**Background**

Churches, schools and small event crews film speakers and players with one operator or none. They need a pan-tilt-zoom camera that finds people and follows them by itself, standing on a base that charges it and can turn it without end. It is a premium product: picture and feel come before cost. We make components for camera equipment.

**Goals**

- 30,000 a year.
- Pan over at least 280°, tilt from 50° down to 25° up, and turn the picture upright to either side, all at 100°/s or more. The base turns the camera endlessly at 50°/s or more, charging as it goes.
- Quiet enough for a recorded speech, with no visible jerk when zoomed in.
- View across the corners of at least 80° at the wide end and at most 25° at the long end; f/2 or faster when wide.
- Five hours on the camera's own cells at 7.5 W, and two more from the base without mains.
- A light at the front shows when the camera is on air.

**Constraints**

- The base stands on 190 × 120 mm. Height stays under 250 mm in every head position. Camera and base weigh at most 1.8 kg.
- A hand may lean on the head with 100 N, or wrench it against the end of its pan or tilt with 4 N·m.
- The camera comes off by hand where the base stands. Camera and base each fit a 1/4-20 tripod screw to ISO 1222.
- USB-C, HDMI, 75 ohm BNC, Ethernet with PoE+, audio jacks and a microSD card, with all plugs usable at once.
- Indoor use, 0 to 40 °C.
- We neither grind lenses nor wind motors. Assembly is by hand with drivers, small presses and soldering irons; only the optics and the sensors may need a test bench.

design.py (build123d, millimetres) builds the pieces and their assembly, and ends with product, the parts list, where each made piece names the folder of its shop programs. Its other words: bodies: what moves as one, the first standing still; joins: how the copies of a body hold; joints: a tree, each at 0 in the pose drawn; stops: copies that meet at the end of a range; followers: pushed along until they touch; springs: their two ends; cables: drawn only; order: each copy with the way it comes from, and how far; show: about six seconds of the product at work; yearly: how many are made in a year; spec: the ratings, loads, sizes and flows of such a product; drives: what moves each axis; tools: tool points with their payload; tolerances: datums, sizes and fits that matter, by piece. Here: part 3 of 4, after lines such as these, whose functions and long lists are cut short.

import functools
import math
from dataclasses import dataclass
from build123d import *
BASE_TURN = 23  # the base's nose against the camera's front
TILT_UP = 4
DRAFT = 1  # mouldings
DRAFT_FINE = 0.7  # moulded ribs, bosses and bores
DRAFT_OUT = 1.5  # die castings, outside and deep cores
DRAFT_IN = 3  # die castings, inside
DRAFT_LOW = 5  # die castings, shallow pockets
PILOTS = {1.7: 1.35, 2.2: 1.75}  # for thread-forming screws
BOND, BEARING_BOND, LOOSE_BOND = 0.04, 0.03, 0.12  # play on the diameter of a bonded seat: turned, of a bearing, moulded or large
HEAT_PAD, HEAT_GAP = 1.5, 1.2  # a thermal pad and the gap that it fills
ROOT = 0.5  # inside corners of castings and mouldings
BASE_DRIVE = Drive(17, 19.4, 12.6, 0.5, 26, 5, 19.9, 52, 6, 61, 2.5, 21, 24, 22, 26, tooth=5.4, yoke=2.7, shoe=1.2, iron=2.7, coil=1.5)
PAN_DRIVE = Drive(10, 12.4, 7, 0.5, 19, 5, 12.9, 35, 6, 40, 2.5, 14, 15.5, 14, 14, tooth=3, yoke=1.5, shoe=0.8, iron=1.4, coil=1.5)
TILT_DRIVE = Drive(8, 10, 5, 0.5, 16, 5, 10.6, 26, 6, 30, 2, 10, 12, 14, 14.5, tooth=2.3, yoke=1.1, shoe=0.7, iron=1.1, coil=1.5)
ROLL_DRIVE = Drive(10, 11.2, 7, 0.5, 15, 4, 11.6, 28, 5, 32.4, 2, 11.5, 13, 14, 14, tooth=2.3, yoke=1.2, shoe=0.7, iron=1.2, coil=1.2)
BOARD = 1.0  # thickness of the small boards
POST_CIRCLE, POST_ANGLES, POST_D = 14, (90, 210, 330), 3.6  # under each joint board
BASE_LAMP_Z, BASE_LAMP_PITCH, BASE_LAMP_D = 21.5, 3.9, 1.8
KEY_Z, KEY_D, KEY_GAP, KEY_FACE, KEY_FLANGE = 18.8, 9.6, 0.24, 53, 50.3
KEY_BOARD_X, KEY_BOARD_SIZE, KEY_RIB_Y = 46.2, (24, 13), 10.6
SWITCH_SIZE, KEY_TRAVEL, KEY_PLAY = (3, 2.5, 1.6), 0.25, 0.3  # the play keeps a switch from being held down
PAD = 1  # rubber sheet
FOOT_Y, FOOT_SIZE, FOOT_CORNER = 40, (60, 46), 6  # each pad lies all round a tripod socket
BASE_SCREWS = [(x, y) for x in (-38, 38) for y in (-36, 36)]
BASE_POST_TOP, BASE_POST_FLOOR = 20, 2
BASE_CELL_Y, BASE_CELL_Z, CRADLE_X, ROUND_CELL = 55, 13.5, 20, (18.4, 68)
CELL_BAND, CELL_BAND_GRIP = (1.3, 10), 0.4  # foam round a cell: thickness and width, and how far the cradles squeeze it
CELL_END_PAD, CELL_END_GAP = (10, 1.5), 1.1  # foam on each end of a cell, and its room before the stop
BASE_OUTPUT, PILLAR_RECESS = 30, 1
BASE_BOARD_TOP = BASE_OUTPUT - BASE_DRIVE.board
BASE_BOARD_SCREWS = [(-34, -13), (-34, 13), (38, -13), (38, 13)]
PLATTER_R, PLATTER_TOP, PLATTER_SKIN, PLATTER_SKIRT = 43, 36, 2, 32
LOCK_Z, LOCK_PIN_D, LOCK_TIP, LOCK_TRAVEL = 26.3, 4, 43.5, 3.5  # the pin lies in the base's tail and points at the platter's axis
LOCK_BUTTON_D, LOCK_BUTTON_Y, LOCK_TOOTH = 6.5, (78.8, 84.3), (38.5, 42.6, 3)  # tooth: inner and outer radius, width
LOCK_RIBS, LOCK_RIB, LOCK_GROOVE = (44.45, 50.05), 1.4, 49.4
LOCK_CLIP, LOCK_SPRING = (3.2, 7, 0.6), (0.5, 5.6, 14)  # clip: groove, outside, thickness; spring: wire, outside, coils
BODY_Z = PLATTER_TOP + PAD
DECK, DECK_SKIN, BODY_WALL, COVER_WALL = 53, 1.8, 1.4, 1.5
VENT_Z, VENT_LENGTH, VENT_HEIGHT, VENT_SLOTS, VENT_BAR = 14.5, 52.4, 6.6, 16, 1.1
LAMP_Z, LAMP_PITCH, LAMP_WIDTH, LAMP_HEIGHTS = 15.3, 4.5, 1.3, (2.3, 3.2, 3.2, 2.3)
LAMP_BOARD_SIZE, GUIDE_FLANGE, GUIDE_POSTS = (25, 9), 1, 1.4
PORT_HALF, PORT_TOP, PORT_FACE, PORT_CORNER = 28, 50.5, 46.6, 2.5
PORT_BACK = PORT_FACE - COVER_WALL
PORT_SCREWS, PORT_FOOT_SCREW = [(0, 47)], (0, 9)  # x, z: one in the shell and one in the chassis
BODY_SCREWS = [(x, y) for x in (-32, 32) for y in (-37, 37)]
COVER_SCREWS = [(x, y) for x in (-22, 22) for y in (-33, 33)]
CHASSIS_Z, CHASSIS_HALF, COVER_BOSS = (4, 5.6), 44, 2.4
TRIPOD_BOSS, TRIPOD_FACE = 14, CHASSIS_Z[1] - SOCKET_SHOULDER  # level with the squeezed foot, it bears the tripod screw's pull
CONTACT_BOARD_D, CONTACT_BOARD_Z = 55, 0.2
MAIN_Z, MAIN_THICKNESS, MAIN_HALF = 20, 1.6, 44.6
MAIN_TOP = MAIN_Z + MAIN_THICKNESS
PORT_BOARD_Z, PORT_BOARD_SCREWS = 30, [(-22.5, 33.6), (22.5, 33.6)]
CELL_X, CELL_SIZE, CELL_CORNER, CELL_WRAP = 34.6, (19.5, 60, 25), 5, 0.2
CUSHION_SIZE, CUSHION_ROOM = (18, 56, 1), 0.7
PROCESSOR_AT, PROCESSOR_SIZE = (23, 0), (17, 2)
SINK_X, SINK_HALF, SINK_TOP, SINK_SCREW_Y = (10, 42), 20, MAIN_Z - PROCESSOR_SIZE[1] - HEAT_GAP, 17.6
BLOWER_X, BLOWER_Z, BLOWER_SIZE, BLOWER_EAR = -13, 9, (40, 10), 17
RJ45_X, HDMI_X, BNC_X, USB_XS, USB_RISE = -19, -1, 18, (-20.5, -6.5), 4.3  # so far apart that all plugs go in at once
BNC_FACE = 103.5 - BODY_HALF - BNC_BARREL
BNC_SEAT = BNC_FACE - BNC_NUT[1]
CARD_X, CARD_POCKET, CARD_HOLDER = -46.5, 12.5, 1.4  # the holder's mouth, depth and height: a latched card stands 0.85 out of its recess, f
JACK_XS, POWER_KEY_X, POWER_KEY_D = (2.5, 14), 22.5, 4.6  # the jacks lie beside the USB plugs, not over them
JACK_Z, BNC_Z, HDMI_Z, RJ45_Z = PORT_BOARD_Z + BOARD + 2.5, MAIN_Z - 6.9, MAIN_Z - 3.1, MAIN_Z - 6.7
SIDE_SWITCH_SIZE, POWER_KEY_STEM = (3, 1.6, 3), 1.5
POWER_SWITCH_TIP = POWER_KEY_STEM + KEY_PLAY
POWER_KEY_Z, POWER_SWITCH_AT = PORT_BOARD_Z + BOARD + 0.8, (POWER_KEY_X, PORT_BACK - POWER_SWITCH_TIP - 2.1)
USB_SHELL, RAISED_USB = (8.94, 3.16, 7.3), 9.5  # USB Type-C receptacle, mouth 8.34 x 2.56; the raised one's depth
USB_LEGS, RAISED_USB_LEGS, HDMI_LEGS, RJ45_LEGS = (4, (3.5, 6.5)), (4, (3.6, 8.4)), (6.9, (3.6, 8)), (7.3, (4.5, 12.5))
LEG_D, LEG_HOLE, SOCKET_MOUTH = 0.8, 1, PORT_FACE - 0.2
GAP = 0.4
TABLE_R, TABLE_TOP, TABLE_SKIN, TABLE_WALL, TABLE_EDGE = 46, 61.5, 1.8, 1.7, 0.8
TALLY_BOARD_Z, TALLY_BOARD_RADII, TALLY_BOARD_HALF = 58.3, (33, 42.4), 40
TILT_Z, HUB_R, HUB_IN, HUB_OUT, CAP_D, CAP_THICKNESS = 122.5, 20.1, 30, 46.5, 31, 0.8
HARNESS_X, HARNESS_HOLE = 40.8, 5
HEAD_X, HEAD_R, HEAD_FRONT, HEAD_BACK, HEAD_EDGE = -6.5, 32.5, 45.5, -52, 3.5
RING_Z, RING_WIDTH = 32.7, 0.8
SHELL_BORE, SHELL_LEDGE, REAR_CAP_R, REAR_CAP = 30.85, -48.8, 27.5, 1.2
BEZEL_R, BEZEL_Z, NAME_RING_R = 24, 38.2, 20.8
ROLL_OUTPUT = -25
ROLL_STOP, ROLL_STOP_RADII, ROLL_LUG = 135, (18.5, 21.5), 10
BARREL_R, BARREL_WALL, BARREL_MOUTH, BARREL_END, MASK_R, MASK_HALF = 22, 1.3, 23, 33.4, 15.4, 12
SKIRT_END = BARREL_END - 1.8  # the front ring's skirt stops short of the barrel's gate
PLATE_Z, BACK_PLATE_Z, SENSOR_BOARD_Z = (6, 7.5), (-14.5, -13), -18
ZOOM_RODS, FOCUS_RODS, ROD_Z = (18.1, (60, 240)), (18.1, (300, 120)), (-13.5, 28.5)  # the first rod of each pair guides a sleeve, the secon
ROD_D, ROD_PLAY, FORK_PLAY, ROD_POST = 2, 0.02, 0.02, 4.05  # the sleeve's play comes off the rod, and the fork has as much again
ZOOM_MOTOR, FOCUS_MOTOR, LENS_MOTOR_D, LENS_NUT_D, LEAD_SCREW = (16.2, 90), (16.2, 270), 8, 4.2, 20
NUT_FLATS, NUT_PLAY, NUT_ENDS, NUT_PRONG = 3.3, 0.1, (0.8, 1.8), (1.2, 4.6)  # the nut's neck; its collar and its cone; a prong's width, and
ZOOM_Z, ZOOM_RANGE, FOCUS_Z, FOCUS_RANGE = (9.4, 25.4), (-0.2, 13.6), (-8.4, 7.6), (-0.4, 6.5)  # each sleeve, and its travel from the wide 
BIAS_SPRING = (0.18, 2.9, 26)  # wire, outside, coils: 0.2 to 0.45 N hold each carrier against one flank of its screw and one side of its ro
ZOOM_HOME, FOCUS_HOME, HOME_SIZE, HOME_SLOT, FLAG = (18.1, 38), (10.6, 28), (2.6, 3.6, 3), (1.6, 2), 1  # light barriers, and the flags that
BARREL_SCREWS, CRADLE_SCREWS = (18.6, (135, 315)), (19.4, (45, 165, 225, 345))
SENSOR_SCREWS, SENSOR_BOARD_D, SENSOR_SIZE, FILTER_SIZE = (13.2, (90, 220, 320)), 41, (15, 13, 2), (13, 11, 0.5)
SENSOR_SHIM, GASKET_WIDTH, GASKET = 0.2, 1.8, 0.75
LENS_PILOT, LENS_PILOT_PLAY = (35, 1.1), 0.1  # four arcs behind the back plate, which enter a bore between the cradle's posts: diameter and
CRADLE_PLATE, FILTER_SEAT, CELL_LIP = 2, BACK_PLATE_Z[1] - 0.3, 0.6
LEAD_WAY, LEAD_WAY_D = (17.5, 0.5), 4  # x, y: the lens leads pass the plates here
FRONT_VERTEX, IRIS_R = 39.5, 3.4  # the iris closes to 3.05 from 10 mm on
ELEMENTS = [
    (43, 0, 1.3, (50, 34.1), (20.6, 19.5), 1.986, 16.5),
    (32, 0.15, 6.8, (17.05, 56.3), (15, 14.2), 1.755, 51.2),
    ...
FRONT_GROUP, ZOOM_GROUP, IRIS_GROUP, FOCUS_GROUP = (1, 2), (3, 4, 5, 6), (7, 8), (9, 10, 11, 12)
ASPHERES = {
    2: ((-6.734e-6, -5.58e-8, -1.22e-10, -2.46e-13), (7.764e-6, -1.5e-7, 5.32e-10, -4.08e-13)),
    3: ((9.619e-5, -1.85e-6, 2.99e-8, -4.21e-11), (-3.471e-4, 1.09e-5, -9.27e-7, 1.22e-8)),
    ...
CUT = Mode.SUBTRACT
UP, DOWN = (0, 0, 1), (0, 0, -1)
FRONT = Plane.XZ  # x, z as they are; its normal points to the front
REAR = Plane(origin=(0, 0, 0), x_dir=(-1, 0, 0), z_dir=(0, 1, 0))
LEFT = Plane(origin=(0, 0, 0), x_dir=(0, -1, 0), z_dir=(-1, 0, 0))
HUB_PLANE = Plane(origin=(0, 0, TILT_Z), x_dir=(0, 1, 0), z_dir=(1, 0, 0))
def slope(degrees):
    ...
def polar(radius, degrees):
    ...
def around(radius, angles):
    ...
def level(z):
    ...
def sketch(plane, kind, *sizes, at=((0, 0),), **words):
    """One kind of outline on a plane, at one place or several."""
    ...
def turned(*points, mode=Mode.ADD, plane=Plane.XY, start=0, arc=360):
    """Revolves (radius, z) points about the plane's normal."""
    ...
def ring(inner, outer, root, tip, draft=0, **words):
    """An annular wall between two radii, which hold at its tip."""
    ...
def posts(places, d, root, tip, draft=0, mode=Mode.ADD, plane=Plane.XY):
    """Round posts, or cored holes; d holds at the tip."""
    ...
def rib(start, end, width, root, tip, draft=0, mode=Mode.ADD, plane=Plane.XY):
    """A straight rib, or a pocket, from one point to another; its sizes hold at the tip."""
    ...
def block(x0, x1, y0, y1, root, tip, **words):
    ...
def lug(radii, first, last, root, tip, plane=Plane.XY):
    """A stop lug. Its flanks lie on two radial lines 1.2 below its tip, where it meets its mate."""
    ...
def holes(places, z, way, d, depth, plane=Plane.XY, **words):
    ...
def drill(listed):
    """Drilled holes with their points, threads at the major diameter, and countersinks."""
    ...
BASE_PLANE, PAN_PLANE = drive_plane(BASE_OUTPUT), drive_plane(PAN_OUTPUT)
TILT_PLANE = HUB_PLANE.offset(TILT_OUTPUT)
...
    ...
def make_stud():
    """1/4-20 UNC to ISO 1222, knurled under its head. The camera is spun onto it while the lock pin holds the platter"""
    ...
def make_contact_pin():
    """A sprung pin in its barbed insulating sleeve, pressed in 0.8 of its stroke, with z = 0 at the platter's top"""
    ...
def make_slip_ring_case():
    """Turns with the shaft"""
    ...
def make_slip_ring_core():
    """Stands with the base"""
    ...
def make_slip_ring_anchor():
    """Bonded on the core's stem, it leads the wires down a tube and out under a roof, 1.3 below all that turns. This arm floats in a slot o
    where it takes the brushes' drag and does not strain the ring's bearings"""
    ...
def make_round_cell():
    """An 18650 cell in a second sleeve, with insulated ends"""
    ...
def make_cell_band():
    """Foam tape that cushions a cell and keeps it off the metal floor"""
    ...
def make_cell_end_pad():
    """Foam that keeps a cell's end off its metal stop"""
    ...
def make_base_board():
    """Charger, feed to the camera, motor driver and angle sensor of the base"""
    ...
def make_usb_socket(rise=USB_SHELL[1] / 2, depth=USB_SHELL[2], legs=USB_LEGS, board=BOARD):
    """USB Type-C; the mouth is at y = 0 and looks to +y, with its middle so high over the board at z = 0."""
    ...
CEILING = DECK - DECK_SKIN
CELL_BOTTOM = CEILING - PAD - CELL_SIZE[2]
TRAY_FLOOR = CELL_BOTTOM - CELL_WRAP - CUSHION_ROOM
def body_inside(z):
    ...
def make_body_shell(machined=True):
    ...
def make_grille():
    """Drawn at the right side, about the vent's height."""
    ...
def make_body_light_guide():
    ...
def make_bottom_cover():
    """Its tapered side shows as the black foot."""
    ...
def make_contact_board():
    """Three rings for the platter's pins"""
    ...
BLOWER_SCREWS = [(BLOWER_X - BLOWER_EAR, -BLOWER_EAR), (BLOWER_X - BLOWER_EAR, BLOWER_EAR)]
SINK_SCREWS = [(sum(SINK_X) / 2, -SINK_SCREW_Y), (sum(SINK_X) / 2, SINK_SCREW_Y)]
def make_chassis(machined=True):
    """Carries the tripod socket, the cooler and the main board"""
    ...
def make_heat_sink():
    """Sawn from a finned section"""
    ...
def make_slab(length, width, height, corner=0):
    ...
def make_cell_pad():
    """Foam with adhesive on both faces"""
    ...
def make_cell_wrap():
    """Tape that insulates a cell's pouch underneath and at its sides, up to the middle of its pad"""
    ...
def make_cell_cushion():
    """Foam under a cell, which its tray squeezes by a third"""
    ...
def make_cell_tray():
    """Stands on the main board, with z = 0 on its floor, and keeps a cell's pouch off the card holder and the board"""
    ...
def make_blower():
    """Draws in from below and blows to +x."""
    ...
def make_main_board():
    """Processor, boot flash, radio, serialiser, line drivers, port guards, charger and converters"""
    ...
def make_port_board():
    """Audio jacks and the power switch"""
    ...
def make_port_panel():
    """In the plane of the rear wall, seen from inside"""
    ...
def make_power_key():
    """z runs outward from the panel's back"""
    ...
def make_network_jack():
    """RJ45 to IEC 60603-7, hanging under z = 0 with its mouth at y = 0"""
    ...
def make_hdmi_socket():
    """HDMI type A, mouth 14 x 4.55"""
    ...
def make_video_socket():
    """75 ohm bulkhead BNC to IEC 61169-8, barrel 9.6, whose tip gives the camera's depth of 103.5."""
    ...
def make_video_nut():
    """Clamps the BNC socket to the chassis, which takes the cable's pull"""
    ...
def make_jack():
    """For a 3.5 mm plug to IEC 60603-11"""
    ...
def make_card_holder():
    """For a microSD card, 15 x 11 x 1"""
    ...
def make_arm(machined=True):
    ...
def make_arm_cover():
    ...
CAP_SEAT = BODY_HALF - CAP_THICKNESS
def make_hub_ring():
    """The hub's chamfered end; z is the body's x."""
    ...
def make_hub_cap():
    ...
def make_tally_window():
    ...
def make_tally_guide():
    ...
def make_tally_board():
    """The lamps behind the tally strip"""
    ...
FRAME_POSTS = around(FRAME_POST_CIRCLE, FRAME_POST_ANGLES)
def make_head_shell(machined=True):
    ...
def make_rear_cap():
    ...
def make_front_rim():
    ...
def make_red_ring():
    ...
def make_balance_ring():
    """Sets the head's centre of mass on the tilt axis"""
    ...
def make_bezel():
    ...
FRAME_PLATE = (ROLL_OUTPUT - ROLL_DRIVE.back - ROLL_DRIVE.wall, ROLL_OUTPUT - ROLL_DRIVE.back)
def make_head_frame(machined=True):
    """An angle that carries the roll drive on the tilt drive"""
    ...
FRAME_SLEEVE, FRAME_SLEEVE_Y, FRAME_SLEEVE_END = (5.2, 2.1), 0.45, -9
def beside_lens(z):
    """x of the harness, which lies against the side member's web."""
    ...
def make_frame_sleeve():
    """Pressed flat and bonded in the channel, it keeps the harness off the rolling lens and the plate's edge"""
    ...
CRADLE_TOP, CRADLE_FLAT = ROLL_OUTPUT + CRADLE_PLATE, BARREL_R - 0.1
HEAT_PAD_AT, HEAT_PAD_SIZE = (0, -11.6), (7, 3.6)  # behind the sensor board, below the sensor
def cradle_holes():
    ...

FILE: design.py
def make_cradle(machined=True):
    """Carries the lens on the roll drive and spreads the sensor's heat"""
    face = ROLL_OUTPUT - STOCK
    with BuildPart() as cradle:
        posts([(0, 0)], 2 * BARREL_R + 0.2, face, CRADLE_TOP, DRAFT_IN)
        block(CRADLE_FLAT, BARREL_R + 1, -6, 6, face, CRADLE_TOP, mode=CUT)  # a flat for the gate
        posts(around(*CRADLE_SCREWS), 4.3, CRADLE_TOP - 0.5, BACK_PLATE_Z[0] + (0 if machined else STOCK), 2.5)
        posts(around(ROLL_DRIVE.bell_circle, ROLL_DRIVE.bell_angles), 4.2, CRADLE_TOP - 0.5, ROLL_OUTPUT + 3.6, DRAFT_LOW)
        x, y = HEAT_PAD_AT
        block(x - HEAT_PAD_SIZE[0] / 2, x + HEAT_PAD_SIZE[0] / 2, y - HEAT_PAD_SIZE[1] / 2, y + HEAT_PAD_SIZE[1] / 2, CRADLE_TOP - 0.5, SENSOR_BOARD_Z - HEAT_GAP, draft=DRAFT_LOW)
        lug(ROLL_STOP_RADII, 90 - ROLL_LUG / 2, 90 + ROLL_LUG / 2, face + 0.3, ROLL_OUTPUT - 9)
        if machined:
            posts([(0, 0)], ROLL_DRIVE.bell + 0.8, face, ROLL_OUTPUT, mode=CUT)
            pilot_bore(ROLL_DRIVE.head, ROLL_OUTPUT, CRADLE_PLATE)
            posts([(0, 0)], LENS_PILOT[0], BACK_PLATE_Z[0], BACK_PLATE_Z[0] - LENS_PILOT[1] - 0.4, mode=CUT)
            drill(cradle_holes())
        else:
            posts([(0, 0)], ROLL_DRIVE.head - 3 * STOCK, face, CRADLE_TOP, DRAFT_LOW, CUT)
    return cradle.part

# ---------------------------------------------------------------- Lens
def face_z(number, face, r):
    """z of an element's front (0) or rear (1) face at a radius; outside its clear radius a face is a flat land."""
    _, _, thickness, radii, clear, _, _ = ELEMENTS[number - 1]
    vertex = FRONT_VERTEX - sum(air + glass for _, air, glass, *_ in ELEMENTS[:number]) + thickness * (1 - face)
    r, curve, terms = min(r, clear[face]), 1 / radii[face], ASPHERES.get(number, ((), ()))[face]
    return vertex - curve * r ** 2 / (1 + math.sqrt(1 - (curve * r) ** 2)) - sum(term * r ** (4 + 2 * k) for k, term in enumerate(terms))


def seat(number):
    """Radius of an element's seat, and the rear and front of its edge."""
    r = ELEMENTS[number - 1][0] / 2
    return r + BOND / 2, face_z(number, 1, r), face_z(number, 0, r)


def make_element(number):
    d, _, _, _, clear, _, _ = ELEMENTS[number - 1]
    with BuildPart() as element:
        with BuildSketch(FRONT):
            with BuildLine():
                faces = [[(r, face_z(number, face, r)) for r in (clear[face] * k / 12 for k in range(13))] for face in (0, 1)]
                for points in faces:
                    if number in ASPHERES:
                        Spline(*points)
                    else:
                        TangentArc(points[0], points[-1], tangent=(1, 0))
                front, rear = faces
                Polyline(front[-1], (d / 2, front[-1][1]), (d / 2, rear[-1][1]), rear[-1])
                Line(front[0], rear[0])
            make_face()
        revolve(axis=Axis.Z)
    return element.part


def lens_cell(numbers, mouth):
    """The stepped bore of a group, from the lip behind its last element to its mouth. Each element has a lead-in and a shoulder of its own."""
    first, last = numbers[0], numbers[-1]
    lip, floor = max(ELEMENTS[last - 1][4][1] + 0.1, seat(last)[0] - 0.7), seat(last)[1]
    points = [(lip, floor - CELL_LIP), (lip + 0.02, floor)]
    for number in numbers[::-1]:
        (r, rear, _), top = seat(number), seat(number - 1)[1] if number > first else mouth
        points += [(r, rear), (r + (top - rear) * slope(0.5), top - 0.15), (r + 0.15, top)]
    return points


MASK_Z = (seat(2)[2], seat(1)[1])  # the first two elements lie on its two faces
ZOOM_WEB, FOCUS_WEB = (ZOOM_Z[1] - 1.4, ZOOM_Z[1]), (FOCUS_Z[0], FOCUS_Z[0] + 1.4)
ROD_BOSS = ZOOM_Z[1] - ZOOM_RANGE[0]  # the front barrel's bosses end here, and stop the zoom carrier
ROD_PLACES = around(*ZOOM_RODS) + around(*FOCUS_RODS)
SLEEVE_RODS, FORK_RODS = ROD_PLACES[::2], ROD_PLACES[1::2]
FLARE_STOP_R, FLARE_STOP_CLEAR = 16, 1  # the second is its room round the focus sleeve


def make_name_ring():
    """The sloping ring round the front element; it turns with the lens."""
    edge, _, glass = seat(1)
    outer = BEZEL_R - GAP - 0.1
    with BuildPart() as front:
        turned((NAME_RING_R, glass), (NAME_RING_R, BARREL_END + 2.4), (outer - 0.4, BEZEL_Z - GAP), (outer, BEZEL_Z - GAP), (outer, BARREL_END + 2), (outer + 0.7, BARREL_END + 2),
               (outer + 0.8, SKIRT_END), (BARREL_MOUTH + 0.3, SKIRT_END), (BARREL_MOUTH + 0.05, BARREL_END - 1.5), (BARREL_MOUTH + 0.03, BARREL_END), (edge + 0.2, BARREL_END),
               (edge + 0.15, glass))
    return front.part


def make_front_barrel():
    """Holds the first group and the four rods; its cross wall is the mask seen through the front element."""
    first, (second, second_rear, _) = seat(1)[0], seat(2)
    rear, (wall, floor), inner = PLATE_Z[1], MASK_Z, BARREL_R - BARREL_WALL
    lean = (wall - rear) * slope(DRAFT_FINE) + 0.02
    with BuildPart() as barrel:
        turned((inner, rear), (BARREL_R, rear), (BARREL_R + lean, wall), (BARREL_MOUTH, wall), (BARREL_MOUTH - 0.05, BARREL_END), (first + 0.3, BARREL_END), (first + 0.015, BARREL_END - 0.3),
               (first, floor), (0, floor), (0, wall), (inner - lean, wall))
        with BuildSketch(level(wall)):
            Circle(inner - lean - 0.2)
            Rectangle(2 * BARREL_R, 2 * MASK_HALF, mode=Mode.INTERSECT)
            Circle(MASK_R)
        extrude(amount=floor - wall + 0.1, mode=CUT)
        mouth = second_rear - 0.4
        turned((second, wall), (second + 0.01, mouth + 0.2), (second + 0.2, mouth), (second + 1.2, mouth), (second + 1.23, wall))
        # Bosses for the rods and the screws, tied to the wall
        for (radius, angles), tip in ((ZOOM_RODS, ROD_BOSS), (FOCUS_RODS, ROD_BOSS), (BARREL_SCREWS, rear)):
            posts(around(radius, angles), 3.6, wall + 0.3, tip, DRAFT_FINE)
            for angle in angles:
                rib(polar(radius, angle), polar(inner + 0.3, angle), 2.6, wall + 0.3, tip, DRAFT_FINE)
        posts(ROD_PLACES, ROD_D, ROD_BOSS, ROD_Z[1], mode=CUT)
        posts(around(*BARREL_SCREWS), PILOTS[1.7] - 0.06, rear, rear + 6.5, DRAFT_FINE, CUT)
    return barrel.part


def make_rear_barrel():
    """Holds the third group, the iris and both lens motors. The forks' rods pass closely through its plate, and so dowel the three barrel parts together"""
    (low, high), rear, inner = PLATE_Z, BACK_PLATE_Z[1], BARREL_R - BARREL_WALL
    bore = lens_cell(IRIS_GROUP, high)
    with BuildPart() as barrel:
        turned(*bore, (BARREL_R, high), (BARREL_R - 0.25, rear), (inner, rear), (inner - 0.23, low), (seat(7)[0] + 1, low), (seat(8)[0] + 1.1, bore[0][1]))
        for angle in (20, 200, 105, 285):  # pilots for the front barrel
            ring(inner - 1.1, inner - 0.08, high, high + 1.2, start=angle - 6, arc=12)
        posts(FORK_RODS[:1], ROD_POST, high, ZOOM_WEB[0] - ZOOM_RANGE[1], DRAFT)
        stop = FOCUS_WEB[1] + FOCUS_RANGE[1]
        posts(FORK_RODS[1:], ROD_POST + 0.2, low, stop, DRAFT_FINE)
        rib(FORK_RODS[1], polar(inner + 0.3, FOCUS_RODS[1][1]), ROD_POST - 0.4, low, stop, DRAFT_FINE)
        posts(FORK_RODS, ROD_D, low, ZOOM_WEB[0], mode=CUT)
        posts(FORK_RODS, ROD_D + 0.02, stop, low, 0.5, CUT)
        posts(SLEEVE_RODS, ROD_POST + 0.55, low, high, mode=CUT)
        posts(around(*CRADLE_SCREWS), 4.2, low, rear, DRAFT_FINE)
        posts(around(*CRADLE_SCREWS), PILOTS[2.2] - 0.1, rear, rear + 9, DRAFT_FINE, CUT)
        posts(around(*BARREL_SCREWS), 1.9, low, high, mode=CUT)
        posts([polar(*ZOOM_MOTOR), polar(*FOCUS_MOTOR)], LENS_NUT_D + 0.3, low, high, mode=CUT)
        posts([LEAD_WAY], LEAD_WAY_D, low, high, mode=CUT)
    return barrel.part


ZOOM_SPRING_SEAT = BACK_PLATE_Z[1] + 1.5


def make_back_plate():
    """Closes the lens, and carries the infrared filter and the sensor board"""
    rear, front = BACK_PLATE_Z
    length, width, _ = FILTER_SIZE
    with BuildPart() as plate:
        posts([(0, 0)], 2 * BARREL_R - 0.4, rear, front)
        for angle in (20, 200, 105, 285):
            ring(BARREL_R - BARREL_WALL - 1.1, BARREL_R - BARREL_WALL - 0.1, front, front + 1.2, start=angle - 6, arc=12)
        pilot, tip = (LENS_PILOT[0] - LENS_PILOT_PLAY) / 2, rear - LENS_PILOT[1]
        for angle in CRADLE_SCREWS[1]:
            turned((pilot, rear), (pilot, tip + 0.3), (pilot - 0.3, tip), (pilot - 1.1, tip), (pilot - 1.15, rear), start=angle - 6, arc=12)
        posts(around(*ZOOM_RODS), ROD_POST, front, ZOOM_SPRING_SEAT, DRAFT)
        posts(around(*FOCUS_RODS), ROD_POST, front, FOCUS_Z[0] + FOCUS_RANGE[0], DRAFT)
        posts(ROD_PLACES, ROD_D, FOCUS_Z[0], ROD_Z[0] - 0.2, mode=CUT)
        posts(around(*SENSOR_SCREWS), 3.6, rear, SENSOR_BOARD_Z + BOARD + SENSOR_SHIM, DRAFT)
        posts(around(*SENSOR_SCREWS), PILOTS[1.7], SENSOR_BOARD_Z, front, mode=CUT)
        block(-length / 2 - 0.1, length / 2 + 0.1, -width / 2 - 0.1, width / 2 + 0.1, front, FILTER_SEAT, mode=CUT)
        block(1 - length / 2, length / 2 - 1, 1 - width / 2, width / 2 - 1, front, rear, mode=CUT)
        posts(around(*CRADLE_SCREWS), 2.4, rear, front, mode=CUT)
        posts([LEAD_WAY], LEAD_WAY_D, rear, front, mode=CUT)
    return plate.part


def make_sensor_gasket():
    """Foam between the sensor's rim and the back plate, which keeps dust off the image"""
    length, width, _ = SENSOR_SIZE
    with BuildPart() as gasket:
        with BuildSketch():
            RectangleRounded(length, width, 1)
            RectangleRounded(length - 2 * GASKET_WIDTH, width - 2 * GASKET_WIDTH, 0.5, mode=CUT)
        extrude(amount=GASKET)
    return gasket.part


def sleeve_holes(rods, sleeve):
    return holes(around(*rods)[:1], sleeve[1], -1, ROD_D, sleeve[1] - sleeve[0] + 0.5, reamed=True)


def carrier_arms(rods, motor, web, sleeve, cell, machined):
    """A long reamed sleeve on the first rod, a fork on the second, and two springy prongs that the lead nut's neck snaps between."""
    (radius, (first, second)), (screw, bearing), (prong, length), gap = rods, motor, NUT_PRONG, NUT_FLATS + NUT_PLAY
    for reach, angle, width in ((radius, first, 3.4), (radius + 1.2, second, 4.4), (screw + LENS_NUT_D / 2, bearing, gap + 2 * prong)):
        rib(polar(cell, angle), polar(reach, angle), width, web[1], web[0], DRAFT)
    for end in set(sleeve) - {web[1]}:
        posts([polar(radius, first)], ROD_POST, web[1], end, 0.5)
    rib(polar(radius - 1.3, second), polar(radius + 3, second), ROD_D + FORK_PLAY, *web, mode=CUT)
    with BuildSketch(level(web[0]).rotated((0, 0, bearing)), mode=Mode.PRIVATE) as slots:
        with Locations((screw - length, 0)):
            RectangleRounded(2 * length, gap, ROOT, align=(Align.MIN, Align.CENTER))
            with GridLocations(0, gap + 2 * prong + 1, 1, 2):
                SlotOverall(2 * length, 1, align=(Align.MIN, Align.CENTER))
    extrude(slots.sketch, web[1] - web[0] + 1, UP, mode=CUT)
    if machined:
        drill(sleeve_holes(rods, sleeve))


def home_flag(home, cell, root, barrier, travel):
    """A fin that is 1.8 deep in its light barrier at the end of the travel."""
    radius, angle = home
    rib(polar(cell, angle), polar(radius + 0.9, angle), FLAG, root, barrier + HOME_SIZE[2] - 1.8 + travel, DRAFT_FINE)


def make_zoom_carrier(machined=True):
    """The second group"""
    (third, shoulder, top), (low, high) = seat(3), ZOOM_WEB
    bore = lens_cell(ZOOM_GROUP, top)
    with BuildPart() as carrier:
        # Its web is a stepped flare stop, which shows as rings behind the glass, notched for the focus motor and the focus sleeve
        turned(*bore, (third + 1.1, top), (third + 1.15, high + 0.6), (third + 2.9, high + 0.6), (third + 3, high), (FLARE_STOP_R + 0.03, high), (FLARE_STOP_R, low),
               (third, low), (third - 0.1, shoulder - 1.3), (seat(4)[0] + 1.1, shoulder - 1.3), (seat(6)[0] + 1.3, bore[0][1]))
        posts([polar(*FOCUS_MOTOR)], LENS_MOTOR_D + 0.6, low, top, mode=CUT)
        posts(SLEEVE_RODS[1:], ROD_POST + 2 * FLARE_STOP_CLEAR, low, top, mode=CUT)
        home_flag(ZOOM_HOME, third + 3.5, high, PLATE_Z[1], ZOOM_RANGE[1])
        carrier_arms(ZOOM_RODS, ZOOM_MOTOR, ZOOM_WEB, ZOOM_Z, third + 0.3, machined)
    return carrier.part


def make_focus_carrier(machined=True):
    """The fourth group"""
    (ninth, _, top), last = seat(9), seat(12)[0]
    bore = lens_cell(FOCUS_GROUP, top)
    with BuildPart() as carrier:
        turned(*bore, (ninth + 1, top), (ninth + 1.05, FOCUS_WEB[1]), (ninth + 1.02, FOCUS_WEB[0]), (last + 1.7, FOCUS_WEB[0] - 1), (last + 1.1, bore[0][1]))
        home_flag(FOCUS_HOME, last + 0.9, FOCUS_WEB[1], BACK_PLATE_Z[1], -FOCUS_RANGE[0])
        carrier_arms(FOCUS_RODS, FOCUS_MOTOR, FOCUS_WEB, FOCUS_Z, ninth + 0.2, machined)
        turned((0, bore[0][1]), *bore, (0, top), mode=CUT)
    return carrier.part


@functools.cache
def make_rod():
    """Guides a lens carrier"""
    r, (rear, front) = (ROD_D - ROD_PLAY) / 2, ROD_Z
    with BuildPart() as rod:
        turned((0, rear), (r - 0.3, rear), (r, rear + 0.3), (r, front - 0.3), (r - 0.3, front), (0, front))
    return rod.part


@functools.cache
def make_home_sensor():
    """A photo-interrupter whose slot runs along x"""
    length, width, height = HOME_SIZE
    with BuildPart() as barrier:
        extrude(sketch(Plane.XY, Rectangle, length, width), height)
        block(-length, length, -HOME_SLOT[0] / 2, HOME_SLOT[0] / 2, height, height - HOME_SLOT[1], mode=CUT)
    return barrier.part


@functools.cache
def make_lens_motor():
    """A micro stepper with its lead screw along +z"""
    with BuildPart() as motor:
        turned((0, -8), (LENS_MOTOR_D / 2, -8), (LENS_MOTOR_D / 2, 0), (LENS_NUT_D / 2 + 0.12, 0), (LENS_NUT_D / 2 + 0.12, 1.4), (1, 1.4), (1, LEAD_SCREW), (0, LEAD_SCREW))
    return motor.part


def make_lead_nut():
    """Its cone spreads a carrier's prongs, and they close on the flats of its neck, which begins at z = 0. It floats along them, so that it does not strain the rod"""
    r, neck, (collar, cone) = LENS_NUT_D / 2, ZOOM_WEB[1] - ZOOM_WEB[0] + NUT_PLAY / 2, NUT_ENDS
    with BuildPart() as nut:
        turned((1.025, -collar), (r, -collar), (r, neck + cone - 1), (NUT_FLATS / 2 - 0.1, neck + cone), (1.025, neck + cone))
        for side in (-1, 1):
            block(side * NUT_FLATS / 2, side * LENS_NUT_D, -r, r, 0, neck, mode=CUT)
    return nut.part


def make_iris():
    """Sets the aperture"""
    with BuildPart() as iris:
        ring(IRIS_R, 11.5, 0.8, 1)
        ring(6, 11.5, 0, 0.8)
    return iris.part


def make_sensor_board():
    """Image sensor, inertial sensor and lens drivers"""
    with BuildPart() as board:
        posts([(0, 0)], SENSOR_BOARD_D, 0, BOARD)
        posts(around(*SENSOR_SCREWS), 1.9, 0, BOARD, mode=CUT)
        posts(around(*CRADLE_SCREWS), 5.4, 0, BOARD, mode=CUT)
        x, y = LEAD_WAY
        block(x - LEAD_WAY_D / 2, SENSOR_BOARD_D, -5, y + LEAD_WAY_D / 2, 0, BOARD, mode=CUT)
        fillet(board.edges().filter_by(Axis.Z).filter_by(lambda edge: edge.center().X < x and abs(edge.center().Y - y) < LEAD_WAY_D and edge.center().X > x - LEAD_WAY_D), 0.8)
    return board.part


# ---------------------------------------------------------------- Places
FLIP = Rot(0, 180, 0)
BASE, BODY = Rot(0, 0, BASE_TURN), Pos(0, 0, BODY_Z)
HEAD = BODY * Pos(HEAD_X, 0, TILT_Z) * Rot(90 - TILT_UP, 0, 0)
DRIVES = {"Base": BASE_DRIVE, "Pan": PAN_DRIVE, "Tilt": TILT_DRIVE, "Roll": ROLL_DRIVE}
FIXED = {"Base": BASE * BASE_PLANE.location, "Pan": BODY * PAN_PLANE.location, "Tilt": BODY * TILT_PLANE.location, "Roll": HEAD * ROLL_PLANE.location}
MOVING = {**FIXED, "Base": BASE_PLANE.location, "Tilt": HEAD * NECK_PLANE.location}
BASE_LAMPS = BASE * FRONT.offset(BASE_GUIDE_Y).location * Pos(0, BASE_LAMP_Z)
BODY_LAMPS = BODY * Pos(0, -body_inside(LAMP_Z), LAMP_Z) * Rot(90 - DRAFT_OUT, 0, 0)
LAMP_BOARD = Pos(0, 0, -GUIDE_FLANGE - GUIDE_POSTS - BOARD)
KEY = BASE * LEFT.location * Pos(0, KEY_Z)
KEY_BOARD = KEY * Pos(0, 0, KEY_BOARD_X - BOARD)
PANEL = BODY * FRONT.offset(-PORT_FACE).location
POWER_KEY = PANEL * Pos(POWER_KEY_X, POWER_KEY_Z, COVER_WALL) * FLIP
LOCK = BASE * REAR.location * Pos(0, LOCK_Z)
BASE_BOARD = BASE * Pos(0, 0, BASE_BOARD_TOP - BOARD)
MAIN_BOARD, PORT_BOARD, CONTACT_BOARD = BODY * Pos(0, 0, MAIN_Z), BODY * Pos(0, 0, PORT_BOARD_Z), BODY * Pos(0, 0, CONTACT_BOARD_Z)
TALLY_BOARD, SENSOR_BOARD = BODY * Pos(0, 0, TALLY_BOARD_Z), HEAD * Pos(0, 0, SENSOR_BOARD_Z)
JOINT_BOARDS = {name: FIXED[name] * Pos(0, 0, DRIVES[name].board + BOARD) * FLIP for name in ("Pan", "Tilt", "Roll")}
ANTENNA_X, ANTENNA_Z, ANTENNA_SIZE = 15, 42.5, (15, 6, 0.3)  # in the free band of the plastic panel, 5 from the casting and 8 from the port board
CELLS = [(-CELL_X, 0), (CELL_X, 0)]


def spread(frame, places, z, piece, turn=Location()):
    return [frame * Pos(x, y, z) * turn * piece for x, y in places]


def bearings(name, maker, frames):
    d = DRIVES[name]
    return [frames[name] * Pos(0, 0, z) * maker(d) for z in (d.first_bearing, d.tail - d.bearing_width)]


def washer(name):
    d = DRIVES[name]
    return MOVING[name] * Pos(0, 0, d.tail) * make_ring(d.shaft + 0.1, d.inner_ring, d.washer)


def shaft_nut(name):
    d = DRIVES[name]
    return MOVING[name] * Pos(0, 0, d.shoulder) * make_shaft_nut(d)


def magnet(name):
    d = DRIVES[name]
    return MOVING[name] * Pos(0, 0, d.magnet_at) * make_ring(d.thread + BOND, d.magnet, d.magnet_height)


def lead_bush(name):
    """Lines the lead's hole in the flange and in the link behind it, and clocks one to the other."""
    d = DRIVES[name]
    return FIXED[name] * Pos(d.flange_circle, 0, d.flange) * make_lead_bush(d.lead_hole + 0.06, d.flange_thickness + d.wall)


def bell_screws(name):
    d = DRIVES[name]
    return spread(MOVING[name], around(d.bell_circle, d.bell_angles), d.floor, make_sunk_screw(d.screw, 6))


def flange_screws(name):
    d = DRIVES[name]
    return spread(FIXED[name], around(d.flange_circle, d.flange_angles), d.back + d.wall, make_pan_screw(d.screw, 5))


def board_screws(name):
    return spread(FIXED[name], around(POST_CIRCLE, POST_ANGLES), DRIVES[name].board + BOARD, make_pan_screw(1.6, 4))


if __name__ == "__main__":
    joint_board, lamp_board, lead_nut = make_joint_board(), make_lamp_board(), make_lead_nut()
    assembly = Compound(children=[
        BASE * make_base_floor(),  # Base floor-1
        BASE * make_base_housing(),  # Base housing-1
        BASE * make_base_panel(),  # Base panel-1
        BASE_LAMPS * make_base_light_guide(),  # Base light guide-1
        BASE_LAMPS * LAMP_BOARD * lamp_board,  # Lamp board-1
        KEY * make_base_key(),  # Base key-1
        KEY_BOARD * make_key_board(),  # Key board-1
        KEY_BOARD * Pos(0, 0, BOARD) * make_switch(*SWITCH_SIZE),  # Key switch-1
        KEY_BOARD * Pos(0, 0, BOARD + SWITCH_SIZE[2]) * make_plunger(),  # Key plunger-1
        BASE_BOARD * make_base_board(),  # Base board-1
        BASE * BASE_USB * make_usb_socket(),  # USB socket-1
        *spread(BASE, BASE_BOARD_SCREWS, BASE_BOARD_TOP, make_pan_screw(2, 5)),  # Base board screw
        *spread(BASE, [(0, -BASE_CELL_Y), (0, BASE_CELL_Y)], BASE_CELL_Z, make_round_cell(), Rot(0, 90, 0)),  # Base cell
        *spread(BASE, [(x - CELL_BAND[1] / 2, y) for y in (-BASE_CELL_Y, BASE_CELL_Y) for x in (-CRADLE_X, CRADLE_X)], BASE_CELL_Z, make_cell_band(), Rot(0, 90, 0)),  # Cell band
        *spread(BASE, [(x, y) for y in (-BASE_CELL_Y, BASE_CELL_Y) for x in (-ROUND_CELL[1] / 2 - CELL_END_PAD[1], ROUND_CELL[1] / 2)], BASE_CELL_Z, make_cell_end_pad(), Rot(0, 90, 0)),  # Cell end pad
        *spread(BASE, BASE_SOCKETS, PAD, make_tripod_socket()),  # Tripod socket
        *[BASE * Rot(0, 0, turn) * Pos(0, FOOT_Y) * make_foot_pad() for turn in (180, 0)],  # Foot pad
        LOCK * make_lock_pin(),  # Lock pin-1
        LOCK * Pos(0, 0, LOCK_GROOVE) * make_lock_clip(),  # Lock clip-1
        LOCK * Pos(0, 0, LOCK_SEAT) * make_coil_spring(*LOCK_SPRING, LOCK_BUTTON_Y[0] - LOCK_SEAT),  # Lock spring-1
        *spread(BASE, BASE_SCREWS, BASE_POST_TOP - BASE_POST_FLOOR, make_pan_screw(2.2, 9.5), FLIP),  # Housing screw
        *spread(BASE, BASE_PILLARS, PAD + PILLAR_RECESS, make_sunk_screw(2.5, 16), FLIP),  # Base flange screw
        FIXED["Base"] * make_hub(BASE_DRIVE),  # Base hub-1
        FIXED["Base"] * make_stator(BASE_DRIVE),  # Base stator-1
        lead_bush("Base"),  # Base lead bush-1
        *bearings("Base", make_outer_ring, FIXED),  # Base bearing outer
        *bearings("Base", make_inner_ring, MOVING),  # Base bearing inner
        MOVING["Base"] * make_shaft(BASE_DRIVE),  # Base shaft-1
        MOVING["Base"] * make_bell(BASE_DRIVE),  # Base bell-1
        MOVING["Base"] * make_rotor(BASE_DRIVE),  # Base rotor-1
        washer("Base"),  # Base wave washer-1
        shaft_nut("Base"),  # Base nut-1
        magnet("Base"),  # Base encoder magnet-1
        *bell_screws("Base"),  # Base bell screw
        Location() * make_slip_ring_case(),  # Slip ring case-1
        Location() * make_slip_ring_core(),  # Slip ring core-1
        BASE * make_slip_ring_anchor(),  # Slip ring anchor-1
        Location() * make_platter(),  # Platter-1
        Pos(0, 0, PLATTER_TOP) * make_platter_pad(),  # Platter pad-1
        Pos(0, 0, STUD_SEAT) * make_stud(),  # Mounting stud-1
        *spread(Location(), CONTACT_PINS, PLATTER_TOP, make_contact_pin()),  # Contact pin

        BODY * make_body_shell(),  # Body shell-1
        BODY * make_bottom_cover(),  # Bottom cover-1
        BODY * Pos(0, 0, -PAD) * make_camera_foot(),  # Camera foot-1
        CONTACT_BOARD * make_contact_board(),  # Contact board-1
        *spread(BODY, COVER_SCREWS, 0, make_sunk_screw(2, 5), FLIP),  # Cover screw
        BODY * make_chassis(),  # Chassis-1
        BODY * Pos(0, 0, TRIPOD_FACE) * make_tripod_socket(),  # Tripod socket
        *spread(BODY, BODY_SCREWS, CHASSIS_Z[0], make_pan_screw(2.5, 25), FLIP),  # Chassis screw
        BODY * make_heat_sink(),  # Heat sink-1
        *spread(BODY, SINK_SCREWS, CHASSIS_Z[0], make_pan_screw(2, 6), FLIP),  # Sink screw
        BODY * Pos(*PROCESSOR_AT, SINK_TOP) * make_slab(PROCESSOR_SIZE[0], PROCESSOR_SIZE[0], HEAT_PAD, 1),  # Processor thermal pad-1
        BODY * Pos(*PROCESSOR_AT, MAIN_Z - PROCESSOR_SIZE[1]) * make_slab(PROCESSOR_SIZE[0], *PROCESSOR_SIZE),  # Processor-1
        BODY * Pos(BLOWER_X, 0, BLOWER_Z) * make_blower(),  # Blower-1
        *spread(BODY, BLOWER_SCREWS, BLOWER_Z + 2, make_pan_screw(2, 6)),  # Blower screw
        MAIN_BOARD * make_main_board(),  # Main board-1
        MAIN_BOARD * Pos(RJ45_X, PORT_BACK) * make_network_jack(),  # Network jack-1
        MAIN_BOARD * Pos(HDMI_X, SOCKET_MOUTH) * make_hdmi_socket(),  # HDMI socket-1
        MAIN_BOARD * Pos(BNC_X, BNC_FACE) * make_video_socket(),  # SDI socket-1
        BODY * Pos(BNC_X, BNC_SEAT, BNC_Z) * REAR.location * make_video_nut(),  # SDI nut-1
        *spread(BODY, [(x, SOCKET_MOUTH) for x in USB_XS], MAIN_TOP, make_usb_socket(USB_RISE, RAISED_USB, RAISED_USB_LEGS, MAIN_THICKNESS)),  # Raised USB socket
        BODY * Pos(CARD_X, 0, MAIN_TOP) * Rot(0, 0, 90) * make_card_holder(),  # Card holder-1
        PORT_BOARD * make_port_board(),  # Port board-1
        *spread(PORT_BOARD, [(x, PORT_BACK) for x in JACK_XS], BOARD, make_jack()),  # Audio jack

        POWER_KEY * Pos(0, 0, -POWER_SWITCH_TIP - SIDE_SWITCH_SIZE[2]) * make_switch(*SIDE_SWITCH_SIZE),  # Power switch-1
        POWER_KEY * Pos(0, 0, -POWER_SWITCH_TIP) * make_plunger(),  # Power plunger-1
        *spread(PORT_BOARD, PORT_BOARD_SCREWS, 0, make_pan_screw(2, 5), FLIP),  # Port board screw
        PANEL * make_port_panel(),  # Port panel-1
        POWER_KEY * make_power_key(),  # Power key-1
        *spread(PANEL, [*PORT_SCREWS, PORT_FOOT_SCREW], 0, make_sunk_screw(2, 5), FLIP),  # Panel screw
        *spread(PANEL, [(-ANTENNA_X, ANTENNA_Z), (ANTENNA_X, ANTENNA_Z)], COVER_WALL, make_slab(*ANTENNA_SIZE)),  # Antenna
        *spread(BODY, CELLS, CELL_BOTTOM, make_slab(*CELL_SIZE, CELL_CORNER)),  # Camera cell
        *(BODY * Pos(*place, CELL_BOTTOM) * Rot(Z=turn) * make_cell_wrap() for place, turn in zip(CELLS, (0, 180))),  # Cell wrap
        *spread(BODY, CELLS, CEILING - PAD, make_cell_pad()),  # Cell pad
        *spread(BODY, CELLS, CELL_BOTTOM - CELL_WRAP - CUSHION_SIZE[2], make_cell_cushion()),  # Cell cushion
        *spread(BODY, CELLS, TRAY_FLOOR, make_cell_tray()),  # Cell tray
        *[BODY * Pos(0, 0, VENT_Z) * Rot(0, 0, turn) * make_grille() for turn in (0, 180)],  # Vent grille
        BODY_LAMPS * make_body_light_guide(),  # Body light guide-1
        BODY_LAMPS * LAMP_BOARD * lamp_board,  # Lamp board-2
        FIXED["Pan"] * make_hub(PAN_DRIVE),  # Pan hub-1
        FIXED["Pan"] * make_stator(PAN_DRIVE),  # Pan stator-1
        lead_bush("Pan"),  # Pan lead bush-1
        *bearings("Pan", make_outer_ring, FIXED),  # Pan bearing outer
        *bearings("Pan", make_inner_ring, MOVING),  # Pan bearing inner
        MOVING["Pan"] * make_shaft(PAN_DRIVE),  # Pan shaft-1
        MOVING["Pan"] * make_bell(PAN_DRIVE),  # Pan bell-1
        MOVING["Pan"] * make_rotor(PAN_DRIVE),  # Pan rotor-1
        washer("Pan"),  # Pan wave washer-1
        shaft_nut("Pan"),  # Pan nut-1
        magnet("Pan"),  # Pan encoder magnet-1
        *bell_screws("Pan"),  # Pan bell screw
        *flange_screws("Pan"),  # Pan flange screw
        JOINT_BOARDS["Pan"] * joint_board,  # Joint board-1
        *board_screws("Pan"),  # Pan board screw

        BODY * make_arm(),  # Turntable arm-1
        BODY * make_arm_cover(),  # Arm cover-1
        BODY * Pos(HARNESS_X, 0, TABLE_TOP + 0.7) * make_ring(HARNESS_HOLE - 0.8, HARNESS_HOLE + 0.2, 42),  # Harness sleeve-1
        BODY * HUB_PLANE.location * make_hub_ring(),  # Hub ring-1
        BODY * HUB_PLANE.offset(CAP_SEAT).location * make_hub_cap(),  # Hub cap-1
        BODY * make_tally_window(),  # Tally window-1
        BODY * make_tally_guide(),  # Tally light guide-1
        TALLY_BOARD * make_tally_board(),  # Tally board-1
        FIXED["Tilt"] * make_hub(TILT_DRIVE),  # Tilt hub-1
        FIXED["Tilt"] * make_stator(TILT_DRIVE),  # Tilt stator-1
        lead_bush("Tilt"),  # Tilt lead bush-1
        *bearings("Tilt", make_outer_ring, FIXED),  # Tilt bearing outer
        *bearings("Tilt", make_inner_ring, MOVING),  # Tilt bearing inner
        MOVING["Tilt"] * make_shaft(TILT_DRIVE),  # Tilt shaft-1
        MOVING["Tilt"] * make_bell(TILT_DRIVE),  # Tilt bell-1
        MOVING["Tilt"] * make_rotor(TILT_DRIVE),  # Tilt rotor-1
        washer("Tilt"),  # Tilt wave washer-1
        shaft_nut("Tilt"),  # Tilt nut-1
        magnet("Tilt"),  # Tilt encoder magnet-1
        *bell_screws("Tilt"),  # Tilt bell screw
        *flange_screws("Tilt"),  # Tilt flange screw
        JOINT_BOARDS["Tilt"] * joint_board,  # Joint board-2
        *board_screws("Tilt"),  # Tilt board screw

        HEAD * make_head_shell(),  # Head shell-1
        HEAD * Pos(0, 0, HEAD_BACK) * make_rear_cap(),  # Rear cap-1
        HEAD * Pos(0, 0, RING_Z) * make_red_ring(),  # Red ring-1
        HEAD * make_front_rim(),  # Front rim-1
        HEAD * make_balance_ring(),  # Balance ring-1
        HEAD * make_bezel(),  # Bezel-1
        HEAD * make_head_frame(),  # Head frame-1
        HEAD * Pos(beside_lens(FRAME_PLATE[0]), FRAME_SLEEVE_Y, FRAME_PLATE[0]) * Rot(0, DRAFT, 0) * make_frame_sleeve(),  # Frame sleeve-1
        *spread(HEAD, FRAME_POSTS, HEAD_BACK + REAR_CAP, make_sunk_screw(2, 6), FLIP),  # Frame screw
        FIXED["Roll"] * make_hub(ROLL_DRIVE),  # Roll hub-1
        FIXED["Roll"] * make_stator(ROLL_DRIVE),  # Roll stator-1
        lead_bush("Roll"),  # Roll lead bush-1
        *bearings("Roll", make_outer_ring, FIXED),  # Roll bearing outer
        *bearings("Roll", make_inner_ring, MOVING),  # Roll bearing inner
        MOVING["Roll"] * make_shaft(ROLL_DRIVE),  # Roll shaft-1
        MOVING["Roll"] * make_bell(ROLL_DRIVE),  # Roll bell-1
        MOVING["Roll"] * make_rotor(ROLL_DRIVE),  # Roll rotor-1
        washer("Roll"),  # Roll wave washer-1
        shaft_nut("Roll"),  # Roll nut-1
        magnet("Roll"),  # Roll encoder magnet-1
        *bell_screws("Roll"),  # Roll bell screw
        *flange_screws("Roll"),  # Roll flange screw
        JOINT_BOARDS["Roll"] * joint_board,  # Joint board-3
        *board_screws("Roll"),  # Roll board screw

        HEAD * make_cradle(),  # Lens cradle-1
        *spread(HEAD, around(*CRADLE_SCREWS), ROLL_OUTPUT - STOCK, make_pan_screw(2.2, 19), FLIP),  # Cradle screw
        HEAD * Pos(*HEAT_PAD_AT, SENSOR_BOARD_Z - HEAT_GAP) * make_slab(*HEAT_PAD_SIZE, HEAT_PAD, 0.6),  # Sensor thermal pad-1
        SENSOR_BOARD * make_sensor_board(),  # Sensor board-1
        SENSOR_BOARD * Pos(0, 0, BOARD) * make_slab(*SENSOR_SIZE),  # Image sensor-1
        SENSOR_BOARD * Pos(0, 0, BOARD + SENSOR_SIZE[2]) * make_sensor_gasket(),  # Sensor gasket-1
        *spread(SENSOR_BOARD, around(*SENSOR_SCREWS), BOARD, make_ring(2, 3.6, SENSOR_SHIM)),  # Sensor shim
        *spread(SENSOR_BOARD, around(*SENSOR_SCREWS), 0, make_pan_screw(1.7, 5), FLIP),  # Sensor screw
        HEAD * make_back_plate(),  # Lens back plate-1
        HEAD * Pos(0, 0, FILTER_SEAT) * make_slab(*FILTER_SIZE),  # Infrared filter-1
        HEAD * make_rear_barrel(),  # Rear barrel-1
        HEAD * make_front_barrel(),  # Front barrel-1
        *spread(HEAD, around(*BARREL_SCREWS), PLATE_Z[0], make_pan_screw(1.7, 6), FLIP),  # Barrel screw
        HEAD * make_name_ring(),  # Lens front ring-1
        HEAD * Pos(0, 0, PLATE_Z[1]) * make_iris(),  # Iris-1
        *spread(HEAD, around(*ZOOM_RODS), 0, make_rod()),  # Zoom rod
        *spread(HEAD, around(*FOCUS_RODS), 0, make_rod()),  # Focus rod
        HEAD * Pos(*SLEEVE_RODS[0], ZOOM_SPRING_SEAT) * make_coil_spring(*BIAS_SPRING, ZOOM_Z[0] - ZOOM_SPRING_SEAT),  # Zoom spring-1
        HEAD * Pos(*SLEEVE_RODS[1], FOCUS_Z[1]) * make_coil_spring(*BIAS_SPRING, ROD_BOSS - FOCUS_Z[1]),  # Focus spring-1
        *[HEAD * Rot(0, 0, angle) * Pos(radius, 0, z) * make_home_sensor() for (radius, angle), z in ((ZOOM_HOME, PLATE_Z[1]), (FOCUS_HOME, BACK_PLATE_Z[1]))],  # Home sensor
        HEAD * Pos(*polar(*ZOOM_MOTOR), PLATE_Z[0]) * make_lens_motor(),  # Lens motor-1
        HEAD * Pos(*polar(*FOCUS_MOTOR), PLATE_Z[1]) * FLIP * make_lens_motor(),  # Lens motor-2
        HEAD * Pos(*polar(*ZOOM_MOTOR), ZOOM_WEB[0] - NUT_PLAY / 2) * lead_nut,  # Lead nut-1
        HEAD * Pos(*polar(*FOCUS_MOTOR), FOCUS_WEB[1] + NUT_PLAY / 2) * FLIP * lead_nut,  # Lead nut-2
        HEAD * make_zoom_carrier(),  # Zoom carrier-1
        HEAD * make_focus_carrier(),  # Focus carrier-1
        HEAD * make_element(1),  # Element A-1
        HEAD * make_element(2),  # Element B-1
        HEAD * make_element(3),  # Element C-1
        HEAD * make_element(4),  # Element D-1
        HEAD * make_element(5),  # Element E-1
        HEAD * make_element(6),  # Element F-1
        HEAD * make_element(7),  # Element G-1
        HEAD * make_element(8),  # Element H-1
        HEAD * make_element(9),  # Element I-1
        HEAD * make_element(10),  # Element J-1
        HEAD * make_element(11),  # Element K-1
        HEAD * make_element(12),  # Element L-1
    ])


# ---------------------------------------------------------------- Product
def point(frame, x, y, z):
    return [round(v, 3) for v in (frame * Pos(x, y, z)).position]


def way(frame, x, y, z):
    return [round(a - b, 4) for a, b in zip((frame * Pos(x, y, z)).position, frame.position)]


def copies(name, count, first=1):
    return [f"{name}-{k}" for k in range(first, first + count)]


def made(folder, material, finish, **words):
    return {"folder": folder, "material": material, "finish": finish, **words}


def bought(name, material, finish, grams, **words):
    return {"bought": name, "material": material, "finish": finish, "grams": grams, **words}


def thread(male, d, start, end, pitch):
    return {"male": male, "d": d, "pitch": pitch, "from": [0, 0, start], "to": [0, 0, end]}


GREY, ANODISED, BLACK = "#77726f paint", "#77726f anodised aluminium", "#141416 plastic"
CASTING, BAR = "aluminium A380", "aluminium 6061-T6"
LETTERS, GLASS, MAGNET = "ABCDEFGHIJKL", 0.0045, 0.0075  # lanthanum glass and NdFeB, g/mm3
BEARING_NAMES = {"Base": "BEARING 6803", "Pan": "BEARING 6800", "Tilt": "BEARING 688", "Roll": "ball bearing 6700ZZ 10 x 15 x 4"}
MOTOR_GRAMS = {"Base": (64, 40), "Pan": (25, 12), "Tilt": (11, 6.5), "Roll": (12, 7)}  # stator, rotor; estimated
LENS_ACTUATOR = "micro stepper linear actuator 8 mm, M2 x 0.4 lead screw and nut, 3.3 V 0.4 W"
TOP_SWITCH, SIDE_SWITCH = "tactile switch 3 x 2.5, 12 V 50 mA", "side-push tactile switch 3 x 3, 12 V 50 mA"
SLIP_RING = "capsule slip ring 12.5 mm, 3 ways, 2 A"


def drive_pieces(name):
    d, folder = DRIVES[name], name.lower()
    motor = f"frameless brushless gimbal motor {d.stator} x {d.stack}, 12 slots 14 poles, 12 ohm, 7.4 V"
    bearing = {"bought": BEARING_NAMES[name]} if name != "Roll" else bought(BEARING_NAMES[name], "bearing steel 100Cr6", "steel", 0.7)
    return {
        f"{name} hub": made(f"{folder}_hub", BAR, "aluminium"),
        f"{name} bell": made(f"{folder}_bell", BAR, "aluminium"),
        f"{name} shaft": made(f"{folder}_shaft", "stainless steel 303", "stainless steel", threads=[thread(True, d.thread, d.shoulder + d.relief, d.end - 0.3, d.pitch)]),
        f"{name} stator": bought(motor, "silicon steel and copper", "copper", MOTOR_GRAMS[name][0]),
        f"{name} rotor": bought(motor, "steel and NdFeB", "nickel", MOTOR_GRAMS[name][1]),
        f"{name} bearing outer": bearing, f"{name} bearing inner": bearing,
        f"{name} wave washer": bought(f"bearing preload wave washer {d.shaft} x {d.inner_ring}, three turns, free height {2 * d.washer}, 15 N at {d.washer}", "stainless spring steel 301", "steel", 0.1, flexible=True),
        f"{name} nut": bought(f"thin panel nut M{d.thread} x {d.pitch}, {d.nut_flats} across flats, brass", "brass C360", "brass", round(d.nut_flats / 7, 1), threads=[thread(False, d.thread, 0, d.nut, d.pitch)]),
        f"{name} encoder magnet": bought(f"diametric ring magnet {d.magnet} x {d.thread} x {d.magnet_height}, N42", "NdFeB", "nickel",
                                         round(math.pi / 4 * (d.magnet ** 2 - d.thread ** 2) * d.magnet_height * MAGNET, 1)),
        f"{name} lead bush": bought("nylon dowel sleeve 2.56 x 1.56 x 5, chamfered", "PA6", "white plastic", 0.02),
        f"{name} bell screw": {"bought": f"ISO10642 M{d.screw}x6"},
        f"{name} flange screw": {"bought": "ISO10642 M2.5x16" if name == "Base" else f"ISO7045 M{d.screw}x5"},
        **({} if name == "Base" else {f"{name} board screw": {"bought": "ISO7045 M1.6x4"}}),
    }


def stator_side(name):
    return [f"{name} hub-1", f"{name} stator-1", f"{name} lead bush-1", *copies(f"{name} bearing outer", 2), *copies(f"{name} flange screw", 3), *copies(f"{name} board screw", 3 * (name != "Base"))]


def rotor_side(name):
    return [*(f"{name} {piece}-1" for piece in ("shaft", "bell", "rotor", "wave washer", "nut", "encoder magnet")), *copies(f"{name} bearing inner", 2), *copies(f"{name} bell screw", 4)]


def drive_joins(name):
    """The shaft is pressed home until its head squares it on the bell. The outer rings sit in retaining compound, which stands as glue; the inner rings
    slip on the ground journal, so that the drive comes apart once the nut is off"""
    return [[f"{name} stator-1", f"{name} hub-1", "glue"], [f"{name} rotor-1", f"{name} bell-1", "glue"], [f"{name} shaft-1", f"{name} bell-1", "press"],
            [f"{name} encoder magnet-1", f"{name} nut-1", "glue"], [f"{name} lead bush-1", f"{name} hub-1", "press"],
            *([f"{name} bearing outer-{k}", f"{name} hub-1", "glue"] for k in (1, 2))]


def put(what, direction=None, travel=0):
    return {"put": [what] if isinstance(what, str) else what, **({"from": list(direction), "travel": travel} if direction else {})}


def put_by(what, frame, *moves):
    return {"put": [what], "path": [way(frame, *move) for move in moves]}


def group(name, *steps):
    return {"group": name, "steps": list(steps)}


def drive_groups(name):
    """Each drive is built aside in two halves."""
    tail, nose = way(FIXED[name], 0, 0, 1), way(FIXED[name], 0, 0, -1)
    rings = lambda k: [f"{name} bearing outer-{k}", f"{name} bearing inner-{k}"]
    slip_ring = [put(["Slip ring case-1", "Slip ring core-1"], nose, 20)] if name == "Base" else []
    return [group(f"{name} stator half", put(f"{name} hub-1"), put(rings(1), nose, 12), put(rings(2), tail, 12), put(f"{name} lead bush-1", tail, 10), put(f"{name} stator-1", nose, 15)),
            group(f"{name} rotor half", put(f"{name} bell-1"), put(f"{name} shaft-1", nose, 28), *slip_ring)]


def drive_head(name, travel):
    """The bell goes on its link, and the magnets go in only after its steel screws."""
    tail = way(FIXED[name], 0, 0, 1)
    return [put(f"@{name} rotor half", tail, travel), put(copies(f"{name} bell screw", 4), tail, 30), put(f"{name} rotor-1", tail, 25)]


def drive_tail(name, board=None):
    """What closes a drive from behind."""
    tail = way(FIXED[name], 0, 0, 1)
    steps = [put(f"{name} {piece}-1", tail, 40) for piece in ("wave washer", "nut", "encoder magnet")]
    return steps + ([put(board, tail, 40), put(copies(f"{name} board screw", 3), tail, 40)] if board else [])


AHEAD, BEHIND = way(HEAD, 0, 0, 1), way(HEAD, 0, 0, -1)
OUTBOARD, INBOARD, FORE, AFT = (1, 0, 0), (-1, 0, 0), (0, -1, 0), (0, 1, 0)
elements = lambda *numbers: [f"Element {LETTERS[n - 1]}-1" for n in numbers]
MAIN_SOCKETS = ["Network jack-1", "HDMI socket-1", "SDI socket-1", "Processor-1"]
MAIN_TOP_SOCKETS = [*copies("Raised USB socket", 2), "Card holder-1"]
PORT_SOCKETS = [*copies("Audio jack", 2), "Power switch-1"]

ORDER = [
    *(step for name in DRIVES for step in drive_groups(name)),
    *(group(f"{name} group", put(f"{name.title()} carrier-1"), *(put(elements(n), AHEAD, 10) for n in numbers[::-1])) for name, numbers in (("zoom", ZOOM_GROUP), ("focus", FOCUS_GROUP))),
    group("third group", put("Rear barrel-1"), *(put(elements(n), AHEAD, 8) for n in IRIS_GROUP[::-1]), put("Iris-1", AHEAD, 5), put("Home sensor-1", AHEAD, 5),
          put(["Lens motor-2", "Lead nut-2"], AHEAD, 25)),
    group("sensor", put("Sensor board-1"), put("Image sensor-1", AHEAD, 5), put("Sensor gasket-1", AHEAD, 5)),
    # The shims are picked on a test chart, so that the sensor stands square to the image
    group("lens back", put("Lens back plate-1"), put("Infrared filter-1", AHEAD, 5), put("Home sensor-2", AHEAD, 5), put(copies("Sensor shim", 3), BEHIND, 5), put("@sensor", BEHIND, 8),
          put(copies("Sensor screw", 3), BEHIND, 10)),
    # The zoom motor's nut is pushed into its carrier, which rests on its front stop; the focus carrier is pushed on to its nut
    group("lens", put("Front barrel-1"), put(elements(2), BEHIND, 32), put(elements(1), AHEAD, 10), put("Lens front ring-1", AHEAD, 12), put(copies("Zoom rod", 2) + copies("Focus rod", 2), BEHIND, 24),
          put("@zoom group", BEHIND, 46), put("Focus spring-1", BEHIND, 42), put("@third group", BEHIND, 46), put(copies("Barrel screw", 2), BEHIND, 28),
          put(["Lens motor-1", "Lead nut-1"], BEHIND, 42), put("@focus group", BEHIND, 25), put("Zoom spring-1", BEHIND, 25), put("@lens back", BEHIND, 8)),
    group("rolling unit", put("Lens cradle-1"), *drive_head("Roll", 15), put("Sensor thermal pad-1", AHEAD, 8),
          put("@lens", AHEAD, 12), put(copies("Cradle screw", 4), BEHIND, 40)),
    group("head core", put("Head frame-1"), put("Frame sleeve-1", AHEAD, 60), put("@Roll stator half", AHEAD, 60), put(copies("Roll flange screw", 3), BEHIND, 15), put("@rolling unit", AHEAD, 65), *drive_tail("Roll", "Joint board-3")),
    group("head", put("Head shell-1"), put("@head core", AHEAD, 90), put(copies("Frame screw", 4), BEHIND, 10), put("Rear cap-1", BEHIND, 6), put("Red ring-1", AHEAD, 10),
          put("Front rim-1", AHEAD, 15), put("Balance ring-1", AHEAD, 22), put("Bezel-1", AHEAD, 12), *drive_head("Tilt", 20)),
    group("tally", put("Tally window-1"), put("Tally light guide-1", AFT, 15)),
    group("gimbal", put("Turntable arm-1"), put("@tally", FORE, 18), put("Tally board-1", DOWN, 10), put("Harness sleeve-1", DOWN, 55), put("Arm cover-1", INBOARD, 10), put("@Tilt stator half", INBOARD, 15),
          put(copies("Tilt flange screw", 3), OUTBOARD, 20), put("@head", INBOARD, 25), *drive_tail("Tilt", "Joint board-2"), put("Hub ring-1", OUTBOARD, 5), put("Hub cap-1", OUTBOARD, 5),
          *drive_head("Pan", 10)),
